We sell handling gear to machine builders, who stand it beside their presses and machining centres and ship the lot as one cell. Several of them want a pneumatic balancing manipulator arm: it stands on its own column, takes the weight of the part, and one operator guides it by hand. Parts weigh up to 100 kg and are gripped by vacuum on a smooth flat top face, at least 450 x 150 mm. Those faces lie anywhere from 600 mm to 1.6 m over the floor. I want 2.4 m of reach at every height, slewing all the way round, and the part has to turn through 270°. It should go up and down at 0.4 m/s with no more than 100 N on the handle.

On site it gets a 700 mm square of plain 200 mm concrete, 4 m of headroom, air at 6 bar from overhead in a 14 mm tube, and no electric supply. It works indoors in oil mist. Keep the whole thing under 500 kg so a small forklift can place it. The grip must hold twice the load at the lowest vacuum it is allowed to lift with (EN 13155). If the air fails, the load stays up. Nobody may be able to let go of a hanging part, and if one falls off anyway, the arm may jump 250 mm at most. Parked, it must stand a 100 N sideways shove on the tool.

We'll build about 120 a year, and I'd like each to cost us no more than €8,000. We're a fabrication and machining shop with two welders, and there is no money for patterns or moulds.

**Design reasoning**

**What hangs on the arm**

The part is 100 kg, but the arm has to carry itself too. I estimate 50 kg for the drop tube with handle and tool, 41 for the forearm with its wrist housing and 27 for the elbow. With a share of the links, about 226 kg act at the link ends under full load and 126 empty.

One rigid arm 2.4 m long would serve only a ring round the column, and the operator must also work close in. So I split the reach: a lifting parallelogram of 1,300, then an elbow 170 further out, then a level forearm of 1,400. That gives 2,870 with the links level and 2,696 with them 30° up or down. The swing of 30° each way lifts 2 x 1,300 x sin 30° = 1,300 and takes the cups from about 0.50 to 1.80 m.

The alternative for the lift is a carriage on a mast. It would need over a metre of machined rail and a guide that takes the full overhang, (150 x 2.87 + 41 x 2.17 + 27 x 1.47) x 9.81 = 5.5 kN m. The parallelogram needs four pins and two sawn box sections, and the price aim settles it. It also keeps the forearm level, so gravity turns neither elbow nor wrist.

**One pressure for the whole lift**

A counterweight on a 400 mm tail would weigh 226 x 1,300 / 400 = 735 kg, which breaks the mass limit by itself. An air cylinder pulls the tail down instead. It needs 226 x 9.81 x 3.25 = 7.2 kN. A 200 bore with a 40 rod has 30,160 mm² on the rod side, so 2.4 bar carries the load. A 160 bore would need 3.8 bar, too close to the 4 bar that my pilot regulators give.

The balance must hold at every height without readjustment. With the cylinder's lower pin 335 behind the column axis and 1,109 below the upper pivot, the ratio of load lever to rod lever is 3.27 at the bottom, 3.26 level and 3.23 at the top. That leaves an error of about 20 N at the tool. The travel uses 400 of the 440 stroke, and polyurethane buffers stop the links 20 before the piston meets a cap.

The 100 N at the handle decides the pivots. The overhang puts about 16 kN on each pin when the arm is level. Plain bushes at a friction of 0.1 would cost 16,000 x 0.1 x 15 x 4 / 1,300 = 74 N. I use sealed needle bearings on ground 30 mm pins, two per boss, which also suits the oil mist. The needles run straight on the pins, so their C45 must be induction hardened, which the model doesn't specify yet. With the forearm sideways, its 2.3 kN m tries to twist the links. Even if one pin took it all, its bearings, 70 apart, would see 33 kN against 60 kN static.

**A pillar that must not lean**

If the column leans, the arm rolls downhill. Column and post are 194 x 5 tube, 2.4 m high in all. Under 5.5 kN m they tilt by 0.0048 rad, so the tool sinks 14 mm and wants to roll with about 10 N. A 140 tube would give nearly three times both. The base plate is 600 square with eight bonded M16 anchors. The three at the edge share 5.5 / 0.568 = 9.7 kN. Four open struts stiffen the foot.

The slew spindle turns in two opposed taper roller bearings of 80 bore and is turned in one piece with its flange, so there is no weld where the shaft meets the flange. At the 80 seat the stress is 109 MPa, against a yield of 275 for normalised C45. The elbow spindle is only 55 at its seat and sees 143 MPa, so it is 42CrMo4. The wrist carries almost pure pull and goes back to C45. Fatigue at the 1.2 mm radii beside the slew and elbow seats has to be worked out before release; it may call for a stronger steel at the slew.

Slew and elbow have floating calipers, applied by springs and lifted by air. At a friction of 0.4 they hold 2 x 0.4 x 3,800 x 0.162 = 490 N m and 370 N m. The wrist has one shoe on its disc for 55 N m. A lobe on each swivel disc meets a buffer, which leaves 300° at elbow and wrist.

**Grip, set down, let go**

A face 150 wide takes one row of cups. Each seals on 114 and holds 10,207 mm² x 0.07 MPa = 714 N at -0.7 bar. Two hold 1.4 kN, which is too little; three hold 2.14 kN, or 2.2 times the load. A sensing valve cuts off the loaded balance at -0.7 bar.

To know that a part stands, I let the tool float 4 mm on a guide pin. A spring of 165 N holds up the 140 N tool until about 3 kg hang on it, and only then does the set-down valve's plunger come out. The cups blow off when both release levers are pressed and that valve reports a standing part.

All logic is pneumatic. The blocking, dump and lowering valves sit on the cylinder's port and are shut without pilot air, so a lost supply or pulled pilot tube traps the air. The bleed valve sits there too, and a pull rod opens it, whose knob hangs 1.9 m over the floor. A tube from the port to a lever on the cabinet would carry the cylinder's own air, and if it were pulled, the arm would sink. An 8 litre tank behind a check valve keeps the ejector fed. When a part falls off, the blocking valve shuts and the dump valve vents the cylinder toward the empty balance.

Air enters through a rotary union on the head, so the slew has no end. A 16 mm hose feeds the cylinder. One corrugated conduit follows the lower link and the forearm to the valve box on the drop tube, and two smaller ones run down to the handle.

**Making and building it**

At 120 a year without patterns, plates are laser cut, arms are sawn from hollow section and housings are turned from hollow bar. Welding pulls them, so fits come afterwards: most flanges start thicker and are faced, pin eyes are reamed in line, and bearing seats are ground. Valve boxes are folded from 1.5 mm sheet. Cylinders, bearings, valves and cups are bought.

The column is anchored and levelled first. The slew spindle goes on the post's foot with eight screws, which a torque wrench reaches through a 102 mm hand hole, and the rest of the slewing unit slides onto it. Post and slewing unit then go on the column, followed by head, links, elbow, cylinder, forearm, wrist, tool and handle, and last the boxes and hoses. For service, one shuts the supply, drains the tank and holds the bleed valve open until the arm lies on its buffer.

**Check against the brief**

- Reach 2.4 m: met, 2,696 at the worst height.
- Faces from 0.6 to 1.6 m: met, 0.50 to 1.80.
- Slew all round and 270° for the part: met, endless and 300°.
- Part face 450 x 150: met, the cups cover 401 x 125.
- Floor square 700, headroom 4 m: met, 600 and 3.53 m with the arm raised. The air drop must hang clear of that sweep.
- 200 mm concrete: the anchors go 125 deep; their hold is to be tested on site.
- Air in a 14 mm tube, no electric supply: met, all valves and sensors work on air.
- 0.4 m/s: the regulator passes 1,000 l/min and about 760 are needed. Speed and the 100 N are to be tested, since seal friction decides them. The loaded balance is set for one weight: the 100 N is missed for a part more than a few kilos off it, until the pilot regulator in the cabinet is reset. It must move to the handle, where the operator can set it for each part, and not draw on the air kept for the grip; if its tube is pulled, the blocking valve must shut, or the load sinks. The regulator's line through the conduit and the valve that senses a lost pilot pressure have to be worked out.
- Mass: 400 to 460 kg by estimate, to be weighed.
- Twice the load: met at 2.2 for a part gripped at its middle, as long as the sensing valve cuts off by -0.7 bar, which is to be tested; missed more than 5 mm off it across the row, for want of stops on the cup bar.
- Load stays up without air: the valves' rest position holds the arm, but the grip lives on the tank's 8 litres. Leakage, and how long the vacuum lasts, are to be tested.
- No release while hanging: the interlock blocks the release levers for parts over about 3 kg, to be proved on the first machine. Missed for lighter parts, which can still be let go; the buyer must name the lightest, and below 3 kg a softer float spring must sense it, since this one gains 19 N over its 4 mm. The sensing valve's tube leaves the right cup's hose at a plain tee: a small test valve there could vent that cup at any time, and a full load could then fall. A leaky test plate proves the warning.
- Jump after a lost part: about 190 mm by estimate, to be tested.
- 100 N sideways when parked: 170 N at the slew, the weakest at the tool, if the friction holds in oil mist; to be tested.
- €8,000, and 120 a year with two welders: not shown. The bought units have to be priced and the shop hours worked out, welding above all. Sawn, laser-cut and turned pieces and the parallelogram serve it.

There are weak spots. A full load gripped about 65 mm off, across the row, can peel away. Side and end stops on the cup bar, set to each part, must keep it within 2,143 x 57 / (2 x 981) - 57 = 5 mm both ways, where twice the load only just holds, so a pull test there must prove it; the float spring must carry their weight too. How far they reach has to be worked out from the largest face, which the buyer must name. The lift has no rod lock: it parks on trapped air, and 100 N moves the tool up or down by some 20 mm with a full load or 30 mm empty at mid height, and twice that at the top. The buyer must say whether a parked tool may give that much; if not, the cylinder needs a rod lock. At full lift the handle's upper bar is at 2.1 m, and with the cups on a face at 1.6 m it is at 1.9. A short operator must try the levers there; if they are out of reach, the handle has to hang lower. With the arm raised and fully folded, the handle can touch fittings on the post. The elbow's stops must leave room for a hand there; the angle has to be worked out and costs some reach close in.

**Loads and hands still at risk**

The model that follows doesn't yet have the hardened pins, the balance setting at the handle, the stops on the cup bar, a softer float spring or the narrower elbow swing. All of them hold up its release.

design.py (build123d, millimetres) builds the pieces and their assembly, and ends with product, the parts list, where each made piece names the folder of its shop programs. Its other words: bodies: what moves as one, the first standing still; joins: how the copies of a body hold; joints: a tree, each at 0 in the pose drawn; stops: copies that meet at the end of a range; loops: pins that close a linkage; followers: pushed along until they touch; springs: their two ends; cables: drawn only; order: each copy with the way it comes from, and how far; show: about six seconds of the product at work; stands: false if it is held, hung or bolted down; mounted: what a wall, door or bench holds; carries: the load of its use; yearly: how many are made in a year; spec: the ratings, loads, sizes and flows of such a product; drives: what moves each axis; tools: tool points with their payload. Part 1 of 5:

FILE: design.py
"""Column-mounted pneumatic balancing manipulator for 100 kg, with a three-cup vacuum tool."""

import functools
import math

from build123d import *


# ---------------------------------------------------------------- sizes

FLOOR_TURN, DROOP, ELBOW_TURN, WRIST_TURN = -32, 27, -57, 20
LIFT_SWING, SWIVEL_SWING = 30, 150  # each way from the middle

# Threads and clearances
PITCH = {3: 0.5, 4: 0.7, 5: 0.8, 6: 1, 8: 1.25, 10: 1.5, 12: 1.75, 16: 2}
CLEAR = {3: 3.4, 4: 4.5, 5: 5.5, 6: 6.6, 8: 9, 10: 11, 12: 13.5, 16: 17.5}
SINK = {6: 13.5, 10: 22.4}  # countersinks for ISO 10642
DISC_THREAD, CAP_THREAD, BLOCK_THREAD, ELBOW_CAP_THREAD, PORT_THREAD = 12, 18, 18, 10, 10  # depths
G18, G14, G38, G12, G34 = (9.73, 0.907), (13.16, 1.337), (16.66, 1.337), (20.96, 1.814), (26.44, 1.814)  # ISO 228 pipe threads: diameter, pitch
M16_FINE, M16_PLUG = (16, 1), (16, 1.5)
LEAD_IN, EDGE = 1, 0.5  # chamfer of seats, pilots and shaft ends; of other edges
PILOT_PLAY, PIN_PLAY, WELD_PLAY = 0.1, 0.03, 0.3  # off the shaft; round a piece that is welded in
GLAND_PLAY = 0.5  # round a fitting in its wall
GUIDE_PLAY = 0.3  # off a brake's shoe or post in its guide
SEAT_PLAY, CUP_GRIP, NEEDLE_GRIP = 0.02, 0.04, 0.03  # off the spindle under a bearing's cone, which slides; interference round its cup, and round a needle bearing

# Base and column
BASE_W, BASE_T, ANCHOR_AT, ANCHOR_HOLE, LEVELLER_AT = 600, 20, 268, 20, 200
FLANGE_HOLE = 160  # in the base plate and the post flange, inside their tubes
ANCHOR_TOP = 60  # the studs go on 125 into the floor, where they are bonded
COLUMN_D, COLUMN_WALL, COLUMN_TOP = 194, 5, 1252
STRUT_T, STRUT_TOP, STRUT_NECK, STRUT_LAND, STRUT_TOE, STRUT_HEEL = 10, 352, 198, 22, 348, 226
FLANGE_D, FLANGE_T, FLANGE_PCD, FLANGE_BOLTS, FLANGE_SPIGOT = 300, 15, 250, 8, 170

# Taper roller bearings: bore, outside, width, cone width, cup width, cup angle, roller, rollers
SLEW_BEARING = (80, 140, 28.25, 26, 22, 16, 14, 21)  # 30216
SWIVEL_BEARING = (55, 90, 23, 23, 17.5, 15, 8, 23)  # 32011 X
SLEW_SEAL, SWIVEL_SEAL = (110, 140, 12), (70, 90, 10)  # DIN 3760
SLEW_NUT, SWIVEL_NUT = (80, 105, 18), (55, 75, 16)  # lock nuts: thread, outside, width
NUT_PITCH, RELIEF_W, RELIEF_DEEP, PILOT_D = 2, 4, 1.5, 60
ROOT_R, SHOULDER_R, CONE_EDGE = 7, 1.2, 1.5  # where a spindle runs into its flange, and its seat into its collar; the cone's chamfer

# Slewing unit; heights over the floor
SLEW_FOOT, SLEW_TOP, SLEW_BORE, DISC_SPIGOT, DISC_SPIGOT_H = 1262, 1477, 128, 150, 4
SLEW_LOW_SEAT, SLEW_COLLAR_Z, SLEW_FLANGE_Z, SLEW_END, NIPPLE_Z = 1342, 1461, 1497, 1292, 1380
SLEW_HIGH_SEAT, SLEW_NUT_Z = SLEW_COLLAR_Z - SLEW_BEARING[2], SLEW_LOW_SEAT - SLEW_BEARING[2]
NUT_PORT_Z, NUT_PLUG_L = SLEW_NUT_Z - SLEW_NUT[2] / 2, 10  # a pin through this port holds the slew nut while the arm is swung to set the bearings, and a key locks it
SLEW_FLANGE_D, SLEW_FLANGE_T, SLEW_PCD, SLEW_SCREWS, SLEW_PILOT_H = 170, 20, 140, 8, 8
SLEW_DISC_D, SLEW_DISC_T, DISC_PCD, DISC_SCREWS = 360, 6, 172, 6

# Post with its shelf, lugs and bars
POST_WALL, POST_FOOT, POST_TOP, POST_FOOT_T = 5, 1486, 2426, 20
POST_FOOT_D, POST_FOOT_BEVEL = COLUMN_D - 2 * POST_WALL - WELD_PLAY, 6  # the foot is welded from below: its bevel is filled, with a fillet of 5 over it
HAND_HOLE_D, HAND_HOLE_Z, HAND_HOLE_TURN = 102, 1720, 80  # for a torque wrench on the spindle's screws, which stand head up in the foot
COVER_T, COVER_H, COVER_ARC, COVER_SCREW_TURN, COVER_SCREW_Z = 2, 150, 90, 38, 62
HEAD_W, HEAD_T, HEAD_BOLT_AT, HEAD_JACK_AT, VENT_D = 230, 20, 98, 68, 20
SHELF_Z, SHELF_T, SHELF_W, SHELF_END, SHELF_ROOT, RIB_T, RIB_H = 1652, 20, 140, 402, 75, 12, 150
EYE_X, EYE_Z, LUG_T, LUG_W, LUG_R = -335, 1721, 15, 110, 34
TANK_AT, TANK_D, TANK_Z, TANK_H, TANK_DISH, TANK_WALL = (22, -222), 175, 1930, 410, 36, 2.5
TANK_PORTS, TANK_BOSS, DRAIN_TURN = (298, 203, 107), 10, -150  # over its bottom
SAFETY_TURN, SAFETY_Z = 135, 330
TANK_LUG_T, TANK_LUG_H, TANK_LUG_OUT, TANK_SCREW_Y, TANK_SCREW_PITCH = 8, 260, 130, -116, 200
BAR_L, BAR_W, BAR_T, BAR_PITCH, BAR_SCREW_AT = 270, 30, 8, 260, 115
FILTER_AT, FILTER_Z, FILTER_W, FILTER_NECK, FILTER_BRACKET_T = (124, -15), 2254, 44, 30, 4
FILTER_BRACKET_L, FILTER_BRACKET_W = 70, 52

# Brakes: a spring applies each, and air lifts it. Cylinders: width, length, screw square, screw, bore, rod, thread in the rod
BRAKE_CYL, CALIPER_CYL = (77.5, 45, 56.5, 6, 63, 16, 10), (95.5, 80, 72, 8, 80, 20, 12)  # squares of ISO 21287
BRAKE_ROD_OUT, BRAKE_THREAD, BRAKE_PORT_IN, BRAKE_STROKE = 2, 16, 8, 5
SHOE_D, SHOE_T, SHOE_STUD, SHOE_RELIEF, LINING_T, BRAKE_GAP = 28, 22, 14, (2.5, 3), 4, 1  # at the wrist; the relief is off the stud's diameter, and so wide
GUIDE_T, GUIDE_IN = 12, 92  # takes the wrist shoe's side load, outside the flange's nuts
BRAKE_STACK = BRAKE_CYL[1] + BRAKE_ROD_OUT + SHOE_T + LINING_T + BRAKE_GAP
# Floating calipers at the slew and the elbow; from the middle of the linings, and over the disc's underside
CALIPER_TURN, CALIPER_R, ELBOW_CALIPER_TURN, ELBOW_CALIPER_R = 110, 162, 90, 121
CALIPER_W, CALIPER_T, CALIPER_OUT, CALIPER_RIM, CALIPER_SHIM_T = 96, 15, 96, 8, 1.5  # the shim sets the gap under the disc
CALIPER_POST_AT, CALIPER_POST_D, CALIPER_POST_L, CALIPER_SHOE_D, CALIPER_SHOE_L, CALIPER_LINING_T = (78, 26), 28, 56, 35, 56, 3
JAW_T, JAW_NOSE, JAW_W, JAW_SHOULDER, ANVIL_GAP = 10, 19, 88, 60, 0.6  # the gap under the disc leaves it room to tilt under load
JAW_Z = -ANVIL_GAP - CALIPER_LINING_T
CALIPER_Z = JAW_Z + CALIPER_POST_L
CALIPER_ARM_Z = CALIPER_Z - CALIPER_SHIM_T - CALIPER_T
CALIPER_THROAT = CALIPER_Z + CALIPER_T - BRAKE_ROD_OUT - CALIPER_SHOE_L - CALIPER_LINING_T  # up to the shoe's lining, lifted

# Head and parallelogram
PIVOT_Z, LINK_PITCH, LINK_L, TAIL_L = 2830, 170, 1300, 400
CHEEK_W, CHEEK_H, CHEEK_T, CHEEK_GAP = 225, 600, 12, 110
CHEEK_Z, CHEEK_Y = POST_TOP + 2 * HEAD_T, CHEEK_GAP / 2 + CHEEK_T
CAP_Z, CAP_L, CAP_T, CAP_SCREW_AT, HOSE_HOLE, HOSE_DROP = 3030, 215, 20, 82, 20, 21
LINK_W, LINK_H, LINK_WALL, LINK_OVER, LINK_BACK, END_T = 60, 80, 5, 37, 335, 3
LINK_VENT, VENT_HOLE = -295, 5
TAIL_T, TAIL_H, TAIL_OVER, TAIL_FRONT, TAIL_R = 10, 100, 65, 95, 20
PIN_D, TAIL_PIN_D, PIN_THREAD, PIN_CAP_D, PIN_CAP_T = 30, 35, 22, 44, 7
# Sealed needle bearings: outside, width, wall, needle, needles, width of a seal
LINK_NEEDLE, EYE_NEEDLE = (42, 30, 3, 3, 26, 3), (37, 24, 1, 2.5, 31, 3)  # RNA 6905 UU and HK 3024 2RS
NEEDLE_SINK, BOSS_D, THRUST_T, SIDE_PLAY = 0.5, 50, 3, 0.3
PIN_SHIM_D, PIN_SHIM_T = 42, 1  # DIN 988; chosen to suit each welded fork, inside it and under the caps
BOSS_SEAT, EYE_SEAT = LINK_NEEDLE[0] - NEEDLE_GRIP, EYE_NEEDLE[0] - NEEDLE_GRIP
SIDE_ROOM = PIN_SHIM_T + THRUST_T + SIDE_PLAY
BOSS_L = CHEEK_GAP - 2 * SIDE_ROOM
STOP_AT, STOP_T, BUFFER_L, BUFFER_W, BUFFER_H, BUFFER_FOOT, BUFFER_SCREW_AT = 112, 20, 80, 56, 30, 12, 22
CLIP_RISE, LINK_CLIPS, FOREARM_CLIPS, HANGER_CLIPS = 23, (735, 1045), (400, 745, 1090), (90, 380)

# Lift cylinder, 200 bore, of a short series; only its screw square, rod and ports are those of ISO 15552; heights over its eye
EYE_T, EYE_R, EYE_W, EYE_H, EYE_PLATE_T = 25, 35, 170, 57, 20
LUG_GAP = EYE_T + 2 * SIDE_ROOM
CYL_W, CYL_CAP, CYL_TG, CYL_BORE, CYL_WALL, CYL_STROKE, CYL_BOSS, CYL_BOSS_H = 220, 50, 175, 200, 5, 440, 66, 60
ROD_D, ROD_THREAD, ROD_THREAD_L, TIE_D, PISTON_H, PISTON_TO_PIN = 40, 36, 72, 16, 40, 722  # the piston stays 20 off each cap when a link meets its buffer
ROD_END_H, ROD_END_D, ROD_END_W, BALL_D, BALL_W, ROD_NUT_H = 125, 80, 28, 57, 43, 18  # ISO 8139
TIE_IN, PORT_DEEP, SURGE_L = 22, 16, 12  # a tie rod in the rear cap; the ports; the surge valve behind the silencer
CYL_Z, CYL_ROOM = EYE_H + EYE_PLATE_T, CYL_STROKE + PISTON_H

# Elbow bracket; heights over the lower link pin
ELBOW_OUT, ELBOW_BACK, ELBOW_FRONT, ELBOW_TOP, ELBOW_UNDER, ELBOW_NOSE_H, ELBOW_R = 170, 58, 56, 208, 52, 68, 20
ELBOW_SPACER_D, ELBOW_CAP_D, ELBOW_CAP_H, ELBOW_CAP_PCD, FOREARM_DROP = 30, 120, 30, 100, 140
ELBOW_CAP_SPIGOT, ELBOW_CAP_ROOM, ELBOW_CAP_SINK, ELBOW_NIPPLE_Y = 3, 12, 8, 34

# Elbow and wrist swivels; heights over the underside of the spindle's flange
SWIVEL_D, SWIVEL_BORE, SWIVEL_FLANGE_D, SWIVEL_FLANGE_T, SWIVEL_PCD, SWIVEL_BOLTS = 110, 82, 190, 15, 160, 6
SWIVEL_FOOT, SWIVEL_COLLAR, SWIVEL_PILOT_H = 17, 30, 11
ELBOW_HOUSING_L, ELBOW_NUT_Z, WRIST_HOUSING_L, WRIST_NUT_Z = 140, 147, 95, 105
HOUSING_FLANGE_T = 12
WRIST_SPIGOT, WRIST_RECESS, WRIST_NUT_ROOM, WRIST_NIPPLE_Z = 3, 4, 78, 62
DISC_D, DISC_T, LOBE_R, LOBE_TURN = 280, 5, 180, -50
WRIST_LOBE = -200  # on the drop tube, so that the swing is the one that the conduit allows
BRAKE_R, WRIST_BRAKE_TURN, WRIST_BRACKET_T = 125, 95, 8
ELBOW_BRACKET = ((-122, CHEEK_Y), (54, CHEEK_Y), (54, 225), (-52, 225), (-140, 144))  # outline
WRIST_BRACKET = ((-45, 12), (42, 22), (26, 170), (-116, 156), (-148, 120))  # outline
STOP_R, STOP_Z, STOP_TURNS, STOP_POST_W, STOP_POST_T = 162, 2, (LOBE_TURN + 180, 135), 40, 20  # at the elbow and the wrist
BUMPER_D, BUMPER_L, BUMPER_STUD = 40, 30, 9

# Forearm and drop tube; depths under the wrist disc
FOREARM_L, ARM_W, FOREARM_WALL, FOREARM_BACK, FOREARM_OVER = 1400, 80, 5, 37, 47
DROP_WALL, DROP_FLANGE_T, DROP_END, FOOT_W, FOOT_T, FOOT_BOLT_AT, FOOT_GAP = 4, 8, 755, 126, 12, 51, 30
# The tool floats on a guide pin. A spring holds it up against the set-down valve until about 3 kg hang on the cups
FLOAT, FLOAT_PIN_D, FLOAT_PIN_L, FLOAT_NECK, FLOAT_STUD, FLOAT_STUD_L, TOMMY_D, TOMMY_Z = 4, 25, 89, (14.4, 2), 16, 31, 6, 67
# The bush is so long that it slides with a part's weight anywhere under the cups. It is reamed once it is pressed in, and greased
FLOAT_BUSH_D, FLOAT_BUSH_UP, FLOAT_BUSH_DOWN, FLOAT_COLLAR, FLOAT_GRIP, FLOAT_PLAY = 32, 38, 42, (44, 3), 0.05, 0.08
FLOAT_SPRING = (3.5, 41, 6, 82, 48)  # wire, outside, active coils, free and fitted length: 165 N against the tool's 140
SPRING_WASHER, SLEEVE_D, SLEEVE_HOLE, SLEEVE_PLAY, FOOT_WASHER = (50, 17, 3), 20, 16, 0.6, (20, 10.5, 2)
SET_DOWN, SET_DOWN_Y, SET_DOWN_SCREW_AT, SET_DOWN_PORT_AT, PLUNGER_D = (50, 16, 22), 27, 20, 8, 6
FOOT_TUBE_HOLE, SENSE_TUBE_AT = 10, (30, -4)
STUB_L, STUB_WALL, UPRIGHT_W, UPRIGHT_T, UPRIGHT_H, UPRIGHT_SCREWS = 68, 8, 64, 10, 76, (32, 58)
TOOL_SHIM_T, TOOL_SHIM_EDGE = 1.5, 12  # each side of the stub, in a thickness to suit the section
TOOL_Z, TOOL_W, TOOL_T = 893, 150, 20
BLOCK_W, BLOCK_H, BLOCK_BORE, BLOCK_DEEP, BLOCK_SCREW_AT, BLOCK_PORT_Z, BLOCK_INLET_Z = 100, 120, 50, 105, (25, 36), 60, 92  # inside
O_RING, O_GROOVE = (60, 3), (63, 4, 2.3)  # bore and cord; middle diameter, width and depth
CUP_BAR_L, CUP_BAR_W, CUP_BAR_T, CUP_AT, CUPS = 332, 96, 12, 138, 3
STEM_L, STEM_D, STEM_THREAD, CUP_D, CUP_H, CUP_SEAL_D, CUP_PLATE_H = 108, 12, 16, 125, 30, 114, 22
CUP_HUB_D, CUP_PLATE_D, CUP_PLATE_T = 66, 104, 5  # the rubber covers the plate up to its hub

# Handle
CLAMP_T, CLAMP_W, CLAMP_H, CLAMP_BOLT_AT, HANGER_Z = 6, 130, 120, (44.5, 45), 370  # the bolts lie against the tube, so the handle can't tip
HANGER_W, HANGER_WALL, HANGER_OUT, ARM_BACK, COPE = 40, 3, 360, 40, 8
HANGER_X = ARM_W / 2 + CLAMP_T + HANGER_W / 2
LOOP_Z, LOOP_TILT, LOOP_W, LOOP_H, LOOP_R, LOOP_D, LOOP_WALL = 912, 33, 376, 280, 40, 25, 2
STAY_T, STAY_L, STAY_W = 8, 125, 24
PANEL_X, PANEL_Y, PANEL_Z, PANEL_LID_T = HANGER_X + STAY_T / 2 + 40, -142, -45, 2
LEVER_JOBS, LEVER_THROW = ("release left", "brakes", "load", "grip", "release right"), 12
LEVER_ROWS, LEVER_HOLE, GAUGE_AT, GAUGE_D, EAR_R = (55.5, 18.5, -18.5, -55.5), 12.1, (-76, 55.5), 48, 32
BEZEL_D, BEZEL_H, DIAL_D = 58, 6, 38
LEGEND, LEGEND_AT = (18, 14, 0.8), 27  # a plate beside each row, toward the middle of the handle

# Folded boxes: width, height, depth; the lid screws sit in return lips on the top and bottom walls
SHEET_T, BEND_R, LIP_W, CORNER_GAP, CLINCH_HOLE, LID_SCREW_IN = 1.5, 1.5, 18, 0.2, 5.4, 12
CABINET, CABINET_X, CABINET_Z, CABINET_SCREWS = (280, 395, 150), -20, 2102, (-120, 0, 120)
VALVE_BOX, VALVE_BOX_Z, VALVE_BOX_SCREWS, VALVE_BOX_FIX = (260, 182, 94), 191, (-118, 0, 118), (22, 62)
BUTTON_BOX, BUTTON_BOX_SCREWS = (80, 176, 58), (-27, 27)
EXHAUST_AT, EXHAUST_D = (-22, 10), 10  # in the back of a button box, also the way of the gauge's tube
BOX_PASS_Y, BOX_PASS_D = 52, 20  # through the valve box's back into the drop tube, for the tubes to the tool
VALVE_PLATE_T, CABINET_PLATE, VALVE_BOX_PLATE = 6, (256, 330), (220, 146)
VALVE_Z = SHEET_T + VALVE_PLATE_T
CONDUIT_D, BRANCH_D, CONDUIT_THREAD, BRANCH_THREAD = 25, 18.5, 25, 20  # the branch has a bore of 14.2, for six tubes of 4
SUPPLY_D, SUPPLY_BORE = 14, 10  # keeps 5.1 bar at the distributor through a full lift under load
BULKHEAD, PANEL_THREAD = {16: 28, 14: 24, 8: 16, 6: 12, 4: 12}, 12  # tube: thread; of a hand valve or a whistle
# Wall entries: wall, place along it, height over the back, thread
CABINET_ENTRIES = {"supply": ("left", -134, 28, BULKHEAD[SUPPLY_D]), "cylinder": ("right", 160, 28, BULKHEAD[16]), "conduit": ("bottom", 0, 85, CONDUIT_THREAD), "brake": ("bottom", -70, 85, BULKHEAD[6])}
VALVE_BOX_ENTRIES = {"conduit": ("right", 37, 60, CONDUIT_THREAD), "right": ("right", -50, 66, BRANCH_THREAD), "left": ("left", -50, 66, BRANCH_THREAD), "vacuum": ("left", 20, 28, BULKHEAD[8])}
PILOT_LINES = {"dump": 62, "lower": 84, "lock": 128}  # to the valves on the lift cylinder; heights over the cabinet's back
CABINET_ENTRIES |= {line: ("right", 160, height, BULKHEAD[4]) for line, height in PILOT_LINES.items()}
CABINET_ENTRIES |= {"whistle": ("bottom", 100, 70, PANEL_THREAD)}
CABINET_ENTRIES |= {f"exhaust {x}": ("bottom", x, 125, EXHAUST_D) for x in (40, 60, 80, 100)}  # for the main regulator
VALVE_BOX_ENTRIES |= {f"exhaust {x}": ("bottom", x, 45, EXHAUST_D) for x in (-100, -80)}  # for the ejector
BUTTON_BOX_ENTRIES = {"conduit": ("top", 0, 20, BRANCH_THREAD), "whistle": ("bottom", 0, 20, PANEL_THREAD)}  # in the right box the lower hole takes the lever valves' silencer

# Valves with push-in ports: block, then port: face, place along it, tube
PORT_L, PORT_Z, VALVE_SCREW_IN = 10, 20.5, 5


def in_row(*names, pitch=10):
    """Ports for 4 mm tube, along the top of a block."""
    return {name: ("+z", pitch * (k - (len(names) - 1) / 2), 4) for k, name in enumerate(names)}


VALVES = {
    "Supply valve": ((50, 40, 35), {"in": ("-x", 0, SUPPLY_D), "out": ("+x", 0, SUPPLY_D), "whistle": ("+z", 10, 4), "reserve": ("+z", -10, 8)}),
    "Distributor": ((64, 36, 35), {"in": ("-x", 0, SUPPLY_D), "out": ("+y", -8, SUPPLY_D), "a": ("+z", -21, 4), "b": ("+z", -8, 4), "brakes": ("+z", 19, 6)}),
    "Main regulator": ((66, 66, 45), {"in": ("-y", 0, SUPPLY_D), "out": ("+y", 0, 16), "pilot": ("-x", 0, 4)}),
    "Pilot regulator": ((40, 40, 35), {"in": ("-y", 0, 4), "out": ("+y", 0, 4)}),
    "Selector valve": ((76, 24, 35), {"a": ("-y", -25, 4), "b": ("-y", 25, 4), "out": ("+x", 0, 4), "pilot": ("+z", 0, 4)}),
    "Delay valve": ((70, 24, 25), in_row("out", "in", "dump", pitch=15)),
    "Lock valve": ((80, 24, 25), in_row("selector", "run", "empty", "load", "lock")),
    "Brake valve": ((90, 30, 25), {"run": ("+z", -31, 4), "slew": ("+z", -19, 6), "pilot": ("+z", -7, 4), "elbow": ("+z", 5, 6), "wrist": ("+z", 18, 6), "in": ("+z", 31, 6)}),
    "Whistle timer": ((44, 24, 25), in_row("in", "out", pitch=14)),
    "Ejector": ((64, 30, 35), {"vacuum": ("-x", 0, 8), "part": ("+z", -20, 4), "in": ("+z", 0, 8), "gauge": ("+z", 14, 4), "blow": ("+z", 24, 4)}),
    "Grip valve": ((72, 30, 25), {"out": ("+z", -22, 8), "in": ("+z", -7, 8), "reset": ("+z", 5, 4), "set": ("+z", 15, 4), "feed": ("+z", 25, 4)}),
    "Feed block": ((68, 24, 25), in_row("in", "left", "sensing", "float", "right")),
    "Part valve": ((68, 24, 25), in_row("in", "pilot", "whistle", "warn", "empty")),
    "Sensing valve": ((60, 24, 25), in_row("good", "pilot", "in", "weak")),
    "Load valve": ((60, 24, 25), in_row("good", "in", "out", pitch=12)),
    "Two-hand valve": ((60, 24, 25), in_row("out", "a", "b", pitch=15)),
    "Interlock valve": ((100, 24, 25), in_row("blow", "warn", "reset", "free", "lower", "through", "run", "hands")),
}
CABINET_VALVES = {"Supply valve-1": (-52, -134), "Distributor-1": (70, -134), "Main regulator-1": (62, -10), "Pilot regulator-1": (-95, 30), "Pilot regulator-2": (-45, 30), "Selector valve-1": (-70, 115),
                  "Delay valve-1": (10, 70), "Lock valve-1": (20, 148), "Brake valve-1": (-62, -72), "Whistle timer-1": (18, -92)}
BOX_VALVES = {"Ejector-1": (-30, 20), "Grip valve-1": (56, 20), "Feed block-1": (66, 56), "Part valve-1": (-70, -14), "Sensing valve-1": (-70, -48), "Load valve-1": (-70, 56),
              "Two-hand valve-1": (10, -44), "Interlock valve-1": (20, -14)}

LOW, HIGH = (Align.CENTER, Align.CENTER, Align.MIN), (Align.CENTER, Align.CENTER, Align.MAX)


# ---------------------------------------------------------------- features and places


def polar(r, angle):
    return r * math.cos(math.radians(angle)), r * math.sin(math.radians(angle))


def corners(x, y):
    return [(-x, -y), (x, -y), (x, y), (-x, y)]


def ring(diameter, count, start=0):
    return [Rot(0, 0, start + 360 * k / count) * Pos(diameter / 2, 0) for k in range(count)]


def upright(y):
    """Stands a plate in the xz plane, from y toward the front."""
    return Pos(0, y, 0) * Rot(90, 0, 0)


def sides(y):
    """Front and rear, with z pointing outward."""
    return [upright(-y), Rot(0, 0, 180) * upright(-y)]


FLIP = Rot(180, 0, 0)


def round_bar(d, z0, z1, mode=Mode.ADD):
    with Locations((0, 0, z0)):
        Cylinder(d / 2, z1 - z0, align=LOW, mode=mode)


def bore(d, z0, z1):
    round_bar(d, z0, z1, Mode.SUBTRACT)


def hexagon(across, z0, z1, mode=Mode.ADD):
    with BuildSketch(Plane.XY.offset(z0), mode=Mode.PRIVATE) as outline:
        RegularPolygon(across / 2, 6, major_radius=False)
    extrude(outline.sketch, amount=z1 - z0, mode=mode)


def tapped(d, depth, pitch=None):
    """A blind thread, down from the current places, over its core hole."""
    pitch = pitch or PITCH[d]
    Cylinder(d / 2, depth, align=HIGH, mode=Mode.SUBTRACT)
    Cylinder(round(d - pitch, 1) / 2, depth + 2 * pitch, align=HIGH, mode=Mode.SUBTRACT)


def grease_way(depth):  # for a nipple M8
    Cylinder(8 / 2, PORT_THREAD, align=HIGH, mode=Mode.SUBTRACT)
    Cylinder(6.8 / 2, depth, align=HIGH, mode=Mode.SUBTRACT)


def lead_in(piece, *rims, size=LEAD_IN):
    """Chamfers the circles (diameter, z) about the piece's axis."""
    circles = [e for e in piece.edges().filter_by(GeomType.CIRCLE) if math.hypot(e.arc_center.X, e.arc_center.Y) < 1e-6]
    chamfer([e for e in circles for d, z in rims if abs(2 * e.radius - d) < 1e-6 and abs(e.arc_center.Z - z) < 1e-6], size)


def box_section(width, height, wall, plane=Plane.XY):
    """Cold-formed hollow section to EN 10219."""
    with BuildSketch(plane, mode=Mode.PRIVATE) as outline:
        RectangleRounded(width, height, 2 * wall)
        RectangleRounded(width - 2 * wall, height - 2 * wall, wall, mode=Mode.SUBTRACT)
    return outline.sketch


def bush(outside, inside, length, edge=EDGE):
    with BuildPart() as piece:
        round_bar(outside, 0, length)
        bore(inside, 0, length)
        if edge:
            chamfer(piece.edges().filter_by(GeomType.CIRCLE), edge)
    return piece.part


# ---------------------------------------------------------------- base and slewing unit

ANCHORS = [(x, y) for x in (-ANCHOR_AT, 0, ANCHOR_AT) for y in (-ANCHOR_AT, 0, ANCHOR_AT) if x or y]
LEVELLERS = [Rot(0, 0, turn) * Pos(ANCHOR_AT, -LEVELLER_AT) for turn in range(0, 360, 90)]
FLANGE_HOLES = ring(FLANGE_PCD, FLANGE_BOLTS, 180 / FLANGE_BOLTS)


def make_base_plate():
    with BuildPart() as piece:
        with BuildSketch():
            RectangleRounded(BASE_W, BASE_W, 10)
        extrude(amount=BASE_T)
        with Locations(*ANCHORS):
            Hole(ANCHOR_HOLE / 2)
        with Locations(*LEVELLERS):
            Hole(12 / 2)
        Hole(FLANGE_HOLE / 2)
    return piece.part


def make_strut():
    wall = COLUMN_D / 2
    with BuildPart() as piece:
        with BuildSketch():
            Polygon((STRUT_HEEL, 0), (STRUT_TOE, 0), (STRUT_TOE, 8), (wall + STRUT_LAND, STRUT_TOP), (wall, STRUT_TOP), (wall, STRUT_NECK), align=None)
        extrude(amount=STRUT_T)
    return piece.part


def make_column():
    return bush(COLUMN_D, COLUMN_D - 2 * COLUMN_WALL, COLUMN_TOP - BASE_T, 0)


def round_flange(middle):
    with BuildPart() as piece:
        round_bar(FLANGE_D, 0, FLANGE_T)
        Hole(middle / 2)
        with Locations(*FLANGE_HOLES):
            Hole(CLEAR[16] / 2)
    return piece.part


def make_column_flange():
    with BuildPart() as piece:
        add(round_flange(FLANGE_SPIGOT))
        lead_in(piece, (FLANGE_SPIGOT, FLANGE_T))
    return piece.part


def make_slew_flange():
    return round_flange(FLANGE_SPIGOT + WELD_PLAY)


def make_slew_housing():
    seat, shoulder, top = SLEW_BEARING[1] - CUP_GRIP, COLUMN_TOP + 2 * FLANGE_T - SLEW_FOOT, SLEW_TOP - SLEW_FOOT
    with BuildPart() as piece:
        round_bar(FLANGE_SPIGOT - PILOT_PLAY, 0, shoulder)
        round_bar(COLUMN_D, shoulder, top)
        round_bar(DISC_SPIGOT, top, top + DISC_SPIGOT_H)
        Hole(SLEW_BORE / 2)
        bore(seat, 0, SLEW_LOW_SEAT - SLEW_FOOT)
        bore(seat, SLEW_HIGH_SEAT - SLEW_FOOT, top + DISC_SPIGOT_H)
        lead_in(piece, (FLANGE_SPIGOT - PILOT_PLAY, 0), (seat, 0), (seat, top + DISC_SPIGOT_H), (DISC_SPIGOT, top + DISC_SPIGOT_H))
        with Locations((0, 0, top)), Locations(*ring(DISC_PCD, DISC_SCREWS)):
            tapped(6, DISC_THREAD)
        with Locations(Pos(0, COLUMN_D / 2, NIPPLE_Z - SLEW_FOOT) * Rot(-90, 0, 0)):
            grease_way(COLUMN_D / 2)
        with Locations(Pos(0, COLUMN_D / 2, NUT_PORT_Z - SLEW_FOOT) * Rot(-90, 0, 0)):
            Hole(M16_PLUG[0] / 2, COLUMN_D / 2)
    return piece.part


def make_slew_disc():
    with BuildPart() as piece:
        round_bar(SLEW_DISC_D, 0, SLEW_DISC_T)
        Hole((DISC_SPIGOT + WELD_PLAY) / 2)
        with Locations((0, 0, SLEW_DISC_T)), Locations(*ring(DISC_PCD, DISC_SCREWS)):
            CounterSinkHole(CLEAR[6] / 2, SINK[6] / 2, counter_sink_angle=90)
    return piece.part


def spindle(bearing, seal, nut, pilot_h, flange, collar_z, nut_z, end_z):
    """In one piece: pilot, flange, seal land, a sliding seat for both cones and the lock nut's thread, from the flange's outer face."""
    shaft, (flange_d, flange_t) = bearing[0], flange
    with BuildPart() as piece:
        round_bar(PILOT_D - PILOT_PLAY, -pilot_h, 0)
        round_bar(flange_d, 0, flange_t)
        round_bar(seal[0], flange_t, collar_z)
        round_bar(shaft - SEAT_PLAY, collar_z, nut_z - RELIEF_W - 1)
        round_bar(shaft - 2 * RELIEF_DEEP, nut_z - RELIEF_W - 1, nut_z - 1)
        round_bar(nut[0], nut_z - 1, end_z)
        for z, radius in ((flange_t, ROOT_R), (collar_z, SHOULDER_R)):
            fillet(piece.edges().filter_by(GeomType.CIRCLE).filter_by_position(Axis.Z, z, z).sort_by(SortBy.RADIUS)[0], radius)
        lead_in(piece, (PILOT_D - PILOT_PLAY, -pilot_h), (flange_d, 0), (flange_d, flange_t), (seal[0], collar_z))
        lead_in(piece, (nut[0], end_z), size=RELIEF_DEEP)
    return piece.part


SLEW_PLATE_Z = SLEW_FLANGE_Z + SLEW_FLANGE_T
SLEW_HOLES = ring(SLEW_PCD, SLEW_SCREWS)


def make_slew_spindle():
    with BuildPart() as piece:
        add(spindle(SLEW_BEARING, SLEW_SEAL, SLEW_NUT, SLEW_PILOT_H, (SLEW_FLANGE_D, SLEW_FLANGE_T), SLEW_PLATE_Z - SLEW_COLLAR_Z, SLEW_PLATE_Z - SLEW_NUT_Z, SLEW_PLATE_Z - SLEW_END))
        with Locations(*SLEW_HOLES):
            Hole(12 / 2)
    return piece.part


# ---------------------------------------------------------------- post

HEAD_JACKS = corners(HEAD_JACK_AT, HEAD_BOLT_AT)
CALIPER_POSTS = [(CALIPER_POST_AT[0], side * CALIPER_POST_AT[1]) for side in (-1, 1)]
BRAKE_HOLES, CALIPER_HOLES = (corners(size[2] / 2, size[2] / 2) for size in (BRAKE_CYL, CALIPER_CYL))
COVER_SCREWS = [Rot(0, 0, turn) * Pos(COLUMN_D / 2, 0, z) * Rot(0, 90, 0) for turn, z in corners(COVER_SCREW_TURN, COVER_SCREW_Z)]


def make_post():
    with BuildPart() as piece:
        add(bush(COLUMN_D, COLUMN_D - 2 * POST_WALL, POST_TOP - POST_FOOT, 0))
        with Locations((0, 0, HAND_HOLE_Z - POST_FOOT)):
            with Locations(Pos(COLUMN_D / 2, 0) * Rot(0, 90, 0)):
                Hole(HAND_HOLE_D / 2, COLUMN_D / 2)
            with Locations(*COVER_SCREWS):
                Hole(5 / 2, 2 * POST_WALL)
    return piece.part


def make_post_cover():
    with BuildPart() as piece:
        with BuildSketch(Plane.XZ.rotated((0, 0, -COVER_ARC / 2))):
            with Locations((COLUMN_D / 2, 0)):
                Rectangle(COVER_T, COVER_H, align=(Align.MIN, Align.CENTER))
        revolve(axis=Axis.Z, revolution_arc=COVER_ARC)
        with Locations(*COVER_SCREWS):
            Cylinder(CLEAR[5] / 2, 4 * COVER_T, mode=Mode.SUBTRACT)
    return piece.part


def make_post_foot():
    with BuildPart() as piece:
        round_bar(POST_FOOT_D, 0, POST_FOOT_T)
        Hole(PILOT_D / 2)
        lead_in(piece, (PILOT_D, POST_FOOT_T))
        lead_in(piece, (POST_FOOT_D, POST_FOOT_T), size=POST_FOOT_BEVEL)
        with Locations(*SLEW_HOLES):
            Hole(CLEAR[12] / 2)
    return piece.part


def head_plate(middle):
    with BuildPart() as piece:
        with BuildSketch():
            RectangleRounded(HEAD_W, HEAD_W, 6)
        extrude(amount=HEAD_T)
        Hole(middle / 2)
        with Locations(*corners(HEAD_BOLT_AT, HEAD_BOLT_AT)):
            Hole(CLEAR[12] / 2)
    return piece.part


def make_post_flange():
    return head_plate(FLANGE_HOLE)


def make_shelf():
    with BuildPart() as piece:
        with BuildSketch() as outline:
            Rectangle(SHELF_END - SHELF_ROOT, SHELF_W, align=(Align.MAX, Align.CENTER))
            fillet(outline.vertices().group_by(Axis.X)[0], 10)
            with Locations((SHELF_ROOT, 0)):
                Circle(COLUMN_D / 2, mode=Mode.SUBTRACT)
        extrude(amount=SHELF_T)
    return piece.part


def make_shelf_rib():
    long = SHELF_END - COLUMN_D / 2 - 5
    with BuildPart() as piece:
        with BuildSketch():
            Polygon((0, 0), (-long, 0), (-long, -5), (-8, -RIB_H), (0, -RIB_H), align=None)
        extrude(amount=RIB_T)
    return piece.part


def eye_plate(width, height, radius, thickness, hole):
    """A tapered lug about its pin, with its foot toward -y."""
    with BuildPart() as piece:
        with BuildSketch():
            with BuildLine():
                reach = math.hypot(width / 2, height)
                touch = polar(radius, math.degrees(math.acos(radius / reach) - math.atan2(height, width / 2)))
                Polyline((-touch[0], touch[1]), (-width / 2, -height), (width / 2, -height), touch)
                ThreePointArc(touch, (0, radius), (-touch[0], touch[1]))
            make_face()
        extrude(amount=thickness)
        Hole(hole / 2)
        lead_in(piece, (hole, thickness))
    return piece.part


def make_shelf_lug():
    return eye_plate(LUG_W, EYE_Z - SHELF_Z - SHELF_T, LUG_R, LUG_T, PIN_D)


def make_tank_lug():
    root = math.sqrt((COLUMN_D / 2) ** 2 - (TANK_AT[0] - TANK_LUG_T) ** 2)
    with BuildPart() as piece:
        with BuildSketch():
            with Locations((-root, 0)):
                Rectangle(TANK_LUG_OUT - root, TANK_LUG_H, align=(Align.MAX, Align.CENTER))
        extrude(amount=TANK_LUG_T)
        with Locations((TANK_SCREW_Y, -TANK_SCREW_PITCH / 2), (TANK_SCREW_Y, TANK_SCREW_PITCH / 2)):
            Hole(8 / 2)
    return piece.part


def make_cabinet_bar():
    with BuildPart() as piece:
        with BuildSketch():
            RectangleRounded(BAR_L, BAR_W, 4)
        extrude(amount=BAR_T)
        with Locations((-BAR_SCREW_AT, 0), (BAR_SCREW_AT, 0)):
            Hole(8 / 2)
    return piece.part


def make_filter_bracket():
    with BuildPart() as piece:
        with BuildSketch() as outline:
            with Locations((FILTER_AT[0] + FILTER_BRACKET_W / 2, FILTER_AT[1])):
                Rectangle(FILTER_BRACKET_L, FILTER_BRACKET_W, align=(Align.MAX, Align.CENTER))
            fillet(outline.vertices().group_by(Axis.X)[-1], 10)
            Circle(COLUMN_D / 2, mode=Mode.SUBTRACT)
            with Locations(FILTER_AT):
                Circle((FILTER_NECK + GLAND_PLAY) / 2, mode=Mode.SUBTRACT)
        extrude(amount=FILTER_BRACKET_T)
    return piece.part


def caliper_guides(place, over=0):
    """The shoe and the two posts slide in these."""
    with Locations(place):
        Hole((CALIPER_SHOE_D + over) / 2)
        with Locations(*CALIPER_POSTS):
            Hole((CALIPER_POST_D + over) / 2)


def make_caliper_arm():
    with BuildPart() as piece:
        with BuildSketch() as outline:
            Rectangle(CALIPER_R + CALIPER_OUT + CALIPER_RIM, CALIPER_W + CALIPER_RIM, align=(Align.MIN, Align.CENTER))
            fillet(outline.vertices().group_by(Axis.X)[-1], 10)
            Circle(COLUMN_D / 2, mode=Mode.SUBTRACT)
        extrude(amount=CALIPER_T)
        caliper_guides(Pos(CALIPER_R, 0))
    return piece.part


def caliper_plate(thickness):
    with BuildPart() as piece:
        with BuildSketch():
            with Locations((CALIPER_OUT, 0)):
                RectangleRounded(CALIPER_OUT + CALIPER_W / 2, CALIPER_W, 8, align=(Align.MAX, Align.CENTER))
        extrude(amount=thickness)
    return piece.part


def make_caliper_shim():
    with BuildPart() as piece:
        add(caliper_plate(CALIPER_SHIM_T))
        caliper_guides(Pos(), over=1)
    return piece.part


def make_caliper_foot():
    with BuildPart() as piece:
        add(caliper_plate(CALIPER_T))
        Hole(CALIPER_SHOE_D / 2)
        with Locations(*CALIPER_POSTS):
            Hole(CLEAR[12] / 2)
        with Locations(*CALIPER_HOLES):
            Hole(8 / 2)
    return piece.part


def make_caliper_jaw():
    half = [(-JAW_NOSE, JAW_NOSE), (JAW_SHOULDER, JAW_W / 2), (CALIPER_OUT, JAW_W / 2)]
    with BuildPart() as piece:
        with BuildSketch() as outline:
            Polygon(*[(x, -y) for x, y in half], *reversed(half), align=None)
            fillet(outline.vertices(), 12)
        extrude(amount=JAW_T)
        with Locations(*CALIPER_POSTS):
            Hole(12 / 2)
    return piece.part


def make_caliper_post():
    with BuildPart() as piece:
        round_bar(CALIPER_POST_D - GUIDE_PLAY, 0, CALIPER_POST_L)
        chamfer(piece.edges().filter_by(GeomType.CIRCLE), EDGE)
        Hole(CLEAR[12] / 2)
    return piece.part


def shoe(guide, length, thread):
    """A plunger that slides in its guide, with a stud for the cylinder's rod."""
    d = guide - GUIDE_PLAY
    with BuildPart() as piece:
        round_bar(d, 0, length)
        round_bar(thread - SHOE_RELIEF[0], length, length + SHOE_RELIEF[1])
        round_bar(thread, length + SHOE_RELIEF[1], length + SHOE_STUD)
        lead_in(piece, (thread, length + SHOE_STUD))
        lead_in(piece, (d, 0), (d, length), size=EDGE)
    return piece.part


def make_caliper_shoe():
    return shoe(CALIPER_SHOE_D, CALIPER_SHOE_L, CALIPER_CYL[6])


def make_brake_shoe():
    return shoe(SHOE_D, SHOE_T, BRAKE_CYL[6])


def make_shoe_guide():
    with BuildPart() as piece:
        with BuildSketch():
            RectangleRounded(BRAKE_CYL[0], BRAKE_CYL[0], 5)
            with Locations((-BRAKE_R, 0)):
                Circle(GUIDE_IN, mode=Mode.SUBTRACT)
        extrude(amount=GUIDE_T)
        Hole(SHOE_D / 2)
        with Locations(*BRAKE_HOLES):
            Hole(6 / 2)
    return piece.part


# ---------------------------------------------------------------- head and links

CAP_SCREWS = (-CAP_SCREW_AT, 0, CAP_SCREW_AT)
BUFFER_SCREWS = ring(2 * BUFFER_SCREW_AT, 2)


def make_head_base():
    with BuildPart() as piece:
        add(head_plate(VENT_D))
        with Locations(*HEAD_JACKS):
            Hole(12 / 2)
    return piece.part


def make_front_cheek():
    with BuildPart() as piece:
        with BuildSketch() as outline:
            Rectangle(CHEEK_W, CHEEK_H, align=(Align.CENTER, Align.MIN))
            fillet(outline.vertices().group_by(Axis.Y)[-1], 10)
        extrude(amount=CHEEK_T)
        with Locations((0, PIVOT_Z - CHEEK_Z), (0, PIVOT_Z - LINK_PITCH - CHEEK_Z)):
            Hole(PIN_D / 2)
        chamfer([e for e in piece.edges().group_by(Axis.Z)[-1] if e.is_closed], LEAD_IN)
        with Locations(*[(x, CAP_Z + CAP_T / 2 - CHEEK_Z) for x in CAP_SCREWS]):
            Hole(CLEAR[10] / 2)
    return piece.part


def make_rear_cheek():
    with BuildPart() as piece:
        add(make_front_cheek())
        with Locations((0, CAP_Z - HOSE_DROP - CHEEK_Z)):
            Hole(HOSE_HOLE / 2)  # for the supply hose
    return piece.part


def make_head_cap():
    with BuildPart() as piece:
        with BuildSketch():
            Rectangle(CAP_L, CHEEK_GAP)
        extrude(amount=CAP_T)
        Hole(G12[0] / 2)
        with Locations(*[Pos(x, 0, CAP_T / 2) * side for x in CAP_SCREWS for side in sides(CHEEK_GAP / 2)]):
            tapped(10, CAP_THREAD)
    return piece.part


def make_stop_plate():
    with BuildPart() as piece:
        Box(BUFFER_L, CHEEK_GAP, STOP_T, align=LOW)
        with Locations(*BUFFER_SCREWS):
            Hole(8 / 2)
    return piece.part


def link_tube(back):
    with BuildPart() as piece:
        extrude(box_section(LINK_W, LINK_H, LINK_WALL, Plane.YZ.offset(-back)), amount=back + LINK_L + LINK_OVER)
        with Locations(upright(0), Pos(LINK_L, 0, 0) * upright(0)):
            Hole(BOSS_D / 2)
    return piece.part


def make_upper_link():
    with BuildPart() as piece:
        add(link_tube(LINK_BACK))
        with Locations((LINK_VENT, 0, -LINK_H / 2)):
            Cylinder(VENT_HOLE / 2, 4 * LINK_WALL, mode=Mode.SUBTRACT)
    return piece.part


def make_lower_link():
    with BuildPart() as piece:
        add(link_tube(LINK_OVER))
        with Locations(*[(x, 0, -LINK_H / 2) for x in LINK_CLIPS]):
            Cylinder(5 / 2, 4 * LINK_WALL, mode=Mode.SUBTRACT)
    return piece.part


def end_plate(width, height, wall):
    """Closes a hollow section, half a wall inside its outline, for a corner weld."""
    with BuildPart() as piece:
        with BuildSketch():
            RectangleRounded(width - wall, height - wall, 1.5 * wall)
        extrude(amount=END_T)
    return piece.part


def make_link_end():
    return end_plate(LINK_H, LINK_W, LINK_WALL)


def make_tail_plate():
    with BuildPart() as piece:
        with BuildSketch():
            with Locations(((TAIL_FRONT - TAIL_L - TAIL_OVER) / 2, 0)):
                RectangleRounded(TAIL_FRONT + TAIL_L + TAIL_OVER, TAIL_H, TAIL_R)
        extrude(amount=TAIL_T)
        with Locations((-TAIL_L, 0)):
            Hole(TAIL_PIN_D / 2)
        chamfer([e for e in piece.edges().group_by(Axis.Z)[-1] if e.is_closed], LEAD_IN)
        Hole((BOSS_D + WELD_PLAY) / 2)
    return piece.part


def make_link_boss():
    return bush(BOSS_D - PILOT_PLAY, BOSS_SEAT, BOSS_L, EDGE)


def make_bearing_spacer():
    return bush(LINK_NEEDLE[0] - 2 * PILOT_PLAY, PIN_D + 6, BOSS_L - 2 * (LINK_NEEDLE[1] + NEEDLE_SINK), 0)


def make_tail_spacer():
    return bush(PIN_CAP_D, TAIL_PIN_D + 0.2, (LINK_W - BALL_W) / 2 - SIDE_PLAY, 0)


def pin(d, length, thread=PIN_THREAD):
    with BuildPart() as piece:
        round_bar(d, 0, length)
        chamfer(piece.edges().filter_by(GeomType.CIRCLE), LEAD_IN)
        with Locations(Pos(0, 0, length), FLIP):
            tapped(10, thread)
    return piece.part


def make_link_pin():
    return pin(PIN_D - PIN_PLAY, 2 * (CHEEK_Y + PIN_SHIM_T))


def make_tail_pin():
    return pin(TAIL_PIN_D - PIN_PLAY, LINK_W + 2 * TAIL_T)


def make_eye_pin():
    return pin(PIN_D - PIN_PLAY, LUG_GAP + 2 * (LUG_T + PIN_SHIM_T))


def make_pin_cap():
    with BuildPart() as piece:
        round_bar(PIN_CAP_D, 0, PIN_CAP_T)
        lead_in(piece, (PIN_CAP_D, PIN_CAP_T))
        with Locations((0, 0, PIN_CAP_T)):
            CounterSinkHole(CLEAR[10] / 2, SINK[10] / 2, counter_sink_angle=90)
    return piece.part


def make_cylinder_plate():
    with BuildPart() as piece:
        with BuildSketch():
            RectangleRounded(CYL_W, CYL_W, 10)
        extrude(amount=EYE_PLATE_T)
        with Locations(*corners(CYL_TG / 2, CYL_TG / 2)):
            Hole(CLEAR[16] / 2)
    return piece.part


def make_cylinder_eye():
    return eye_plate(EYE_W, EYE_H, EYE_R, EYE_T, EYE_SEAT)


# ---------------------------------------------------------------- elbow, forearm and wrist

SWIVEL_HOLES = ring(SWIVEL_PCD, SWIVEL_BOLTS)
WRIST_HOLES = [p for k, p in enumerate(SWIVEL_HOLES) if k != SWIVEL_BOLTS // 2]  # none under the forearm
ELBOW_CAP_SCREWS = ring(ELBOW_CAP_PCD, 4, 45)
ELBOW_CALIPER, WRIST_BRAKE = Rot(0, 0, ELBOW_CALIPER_TURN) * Pos(ELBOW_CALIPER_R, 0), Rot(0, 0, WRIST_BRAKE_TURN) * Pos(BRAKE_R, 0)
ELBOW_BRACKET_Z = CALIPER_ARM_Z - DISC_T
ELBOW_NIPPLE, WRIST_NIPPLE = Pos(0, ELBOW_NIPPLE_Y, ELBOW_CAP_H), Pos(-SWIVEL_D / 2, 0, WRIST_NIPPLE_Z - SWIVEL_FOOT) * Rot(0, -90, 0)


def make_elbow_cheek():
    nose = ELBOW_OUT + SWIVEL_D / 2 + 1
    with BuildPart() as piece:
        with BuildSketch() as outline:
            Polygon((-ELBOW_BACK, -ELBOW_UNDER), (nose, -ELBOW_UNDER), (nose, ELBOW_NOSE_H), (ELBOW_FRONT, ELBOW_NOSE_H), (ELBOW_FRONT, ELBOW_TOP), (-ELBOW_BACK, ELBOW_TOP), align=None)
            fillet([v for v in outline.vertices() if v.X < nose - 1], ELBOW_R)
            fillet(outline.vertices().group_by(Axis.X)[-1], 3)
        extrude(amount=CHEEK_T)
        with Locations((0, 0), (0, LINK_PITCH)):
            Hole(PIN_D / 2)
        chamfer([e for e in piece.edges().group_by(Axis.Z)[-1] if e.is_closed], LEAD_IN)
        with Locations((0, LINK_PITCH / 2)):
            Hole(CLEAR[10] / 2)
    return piece.part


def make_elbow_spacer():
    return pin(ELBOW_SPACER_D, CHEEK_GAP)


def swivel_shoulders(nut_z):
    """Where the two cups bear, over the housing's lower face."""
    return SWIVEL_COLLAR + SWIVEL_BEARING[2] - SWIVEL_FOOT, nut_z - SWIVEL_BEARING[2] - SWIVEL_FOOT

def swivel_housing(length, nut_z):
    seat, (low, high) = SWIVEL_BEARING[1] - CUP_GRIP, swivel_shoulders(nut_z)
    with BuildPart() as piece:
        round_bar(SWIVEL_D, 0, length)
        Hole(SWIVEL_BORE / 2)
        bore(seat, 0, low)
        bore(seat, high, length)
        lead_in(piece, (seat, 0), (seat, length), (SWIVEL_D, 0), (SWIVEL_D, length))
    return piece.part


def make_elbow_housing():
    with BuildPart() as piece:
        add(swivel_housing(ELBOW_HOUSING_L, ELBOW_NUT_Z))
        with Locations((0, 0, ELBOW_HOUSING_L)), Locations(*ELBOW_CAP_SCREWS):
            tapped(5, ELBOW_CAP_THREAD)
    return piece.part


def make_wrist_housing():
    with BuildPart() as piece:
        add(swivel_housing(WRIST_HOUSING_L, WRIST_NUT_Z))
        with Locations(WRIST_NIPPLE):
            grease_way(SWIVEL_D / 2)
    return piece.part


def make_elbow_cap():
    spigot = SWIVEL_BEARING[1] - 2 * PILOT_PLAY
    with BuildPart() as piece:
        round_bar(ELBOW_CAP_D, 0, ELBOW_CAP_H)
        round_bar(spigot, -ELBOW_CAP_SPIGOT, 0)
        bore(SWIVEL_BORE, -ELBOW_CAP_SPIGOT, ELBOW_CAP_ROOM)
        lead_in(piece, (ELBOW_CAP_D, ELBOW_CAP_H), size=2)
        lead_in(piece, (spigot, -ELBOW_CAP_SPIGOT), size=EDGE)
        with Locations((0, 0, ELBOW_CAP_H)), Locations(*ELBOW_CAP_SCREWS):
            CounterBoreHole(CLEAR[5] / 2, 10 / 2, ELBOW_CAP_SINK)
        with Locations(ELBOW_NIPPLE):
            grease_way(ELBOW_CAP_H)
    return piece.part


def swivel_spindle(nut_z):
    with BuildPart() as piece:
        add(spindle(SWIVEL_BEARING, SWIVEL_SEAL, SWIVEL_NUT, SWIVEL_PILOT_H, (SWIVEL_FLANGE_D, SWIVEL_FLANGE_T), SWIVEL_COLLAR, nut_z, nut_z + SWIVEL_NUT[2] + 1))
        with Locations(*SWIVEL_HOLES):
            Hole(CLEAR[10] / 2)
    return piece.part


def make_elbow_spindle():
    return swivel_spindle(ELBOW_NUT_Z)


def make_wrist_spindle():
    return swivel_spindle(WRIST_NUT_Z)


def make_swivel_disc():
    """At each end of the swing a flank of the lobe lies flat on a bumper's face."""
    face = STOP_POST_T / 2 + BUMPER_L
    flank = lambda r, side: polar(r, LOBE_TURN + side * (180 - SWIVEL_SWING - math.degrees(math.asin(face / r))))
    with BuildPart() as piece:
        with BuildSketch() as outline:
            Polygon(flank(DISC_D / 2, -1), flank(2 * LOBE_R, -1), flank(2 * LOBE_R, 1), flank(DISC_D / 2, 1), align=None)
            Circle(LOBE_R, mode=Mode.INTERSECT)
            Circle(DISC_D / 2)
            fillet([v for v in outline.vertices() if any(math.dist((v.X, v.Y), flank(r, side)) < 1e-3 for r in (DISC_D / 2, LOBE_R) for side in (-1, 1))], 4)
        extrude(amount=DISC_T)
        Hole((PILOT_D + WELD_PLAY) / 2)
        with Locations(*SWIVEL_HOLES):
            Hole(CLEAR[10] / 2)
    return piece.part


def make_elbow_bracket():
    with BuildPart() as piece:
        with BuildSketch() as outline:
            Polygon(*ELBOW_BRACKET, align=None)
            fillet(outline.vertices().sort_by(Axis.Y)[2:], 15)
        extrude(amount=CALIPER_T)
        caliper_guides(ELBOW_CALIPER)
    return piece.part


def make_wrist_bracket():
    with BuildPart() as piece:
        with BuildSketch() as outline:
            Polygon(*WRIST_BRACKET, align=None)
            fillet(outline.vertices().sort_by(Axis.Y)[2:], 10)
            Circle(SWIVEL_D / 2, mode=Mode.SUBTRACT)
        extrude(amount=WRIST_BRACKET_T)
        with Locations(WRIST_BRAKE), Locations(*BRAKE_HOLES):
            Hole(CLEAR[6] / 2)
    return piece.part


def stop_post(bracket_z):
    """Hangs under a bracket, with a bumper on each face."""
    with BuildPart() as piece:
        with BuildSketch() as outline:
            with Locations((0, -BUMPER_D / 2)):
                Rectangle(STOP_POST_W, bracket_z - STOP_Z + BUMPER_D / 2, align=(Align.CENTER, Align.MIN))
            fillet(outline.vertices().group_by(Axis.Y)[0], 10)
        extrude(amount=STOP_POST_T)
        Hole(8 / 2)
    return piece.part


def make_stop_post():
    return stop_post(ELBOW_BRACKET_Z)


def make_wrist_stop_post():
    return stop_post(BRAKE_STACK)


def make_forearm():
    with BuildPart() as piece:
        extrude(box_section(ARM_W, ARM_W, FOREARM_WALL, Plane.YZ.offset(-FOREARM_BACK)), amount=FOREARM_BACK + FOREARM_L + FOREARM_OVER)
        with Locations(*[(x, 0, -ARM_W / 2) for x in FOREARM_CLIPS]):
            Cylinder(5 / 2, 4 * FOREARM_WALL, mode=Mode.SUBTRACT)
    return piece.part


def make_forearm_end():
    return end_plate(ARM_W, ARM_W, FOREARM_WALL)


def swivel_flange(thickness, middle, holes):
    with BuildPart() as piece:
        round_bar(SWIVEL_FLANGE_D, 0, thickness)
        Hole(middle / 2)
        with Locations(*holes):
            Hole(CLEAR[10] / 2)
    return piece.part


def make_elbow_flange():
    with BuildPart() as piece:
        add(swivel_flange(SWIVEL_FLANGE_T, PILOT_D, SWIVEL_HOLES[1:]))
        lead_in(piece, (PILOT_D, SWIVEL_FLANGE_T))
        with Locations(SWIVEL_HOLES[0]):
            Hole(10 / 2)  # tapped, over the forearm
    return piece.part


def make_wrist_flange():
    with BuildPart() as piece:
        add(swivel_flange(SWIVEL_FLANGE_T, WRIST_NUT_ROOM, WRIST_HOLES))
        bore(SWIVEL_D + PILOT_PLAY, SWIVEL_FLANGE_T - WRIST_RECESS, SWIVEL_FLANGE_T)
        lead_in(piece, (SWIVEL_D + PILOT_PLAY, SWIVEL_FLANGE_T), size=EDGE)
    return piece.part


def make_housing_flange():
    return swivel_flange(HOUSING_FLANGE_T, SWIVEL_D + WELD_PLAY, WRIST_HOLES)


# ---------------------------------------------------------------- drop tube and tool

BLOCK_SCREWS = corners(*BLOCK_SCREW_AT)
FOOT_BOLTS = corners(FOOT_BOLT_AT, FOOT_BOLT_AT)
STUB_Z = DROP_END + 2 * FOOT_T + FOOT_GAP
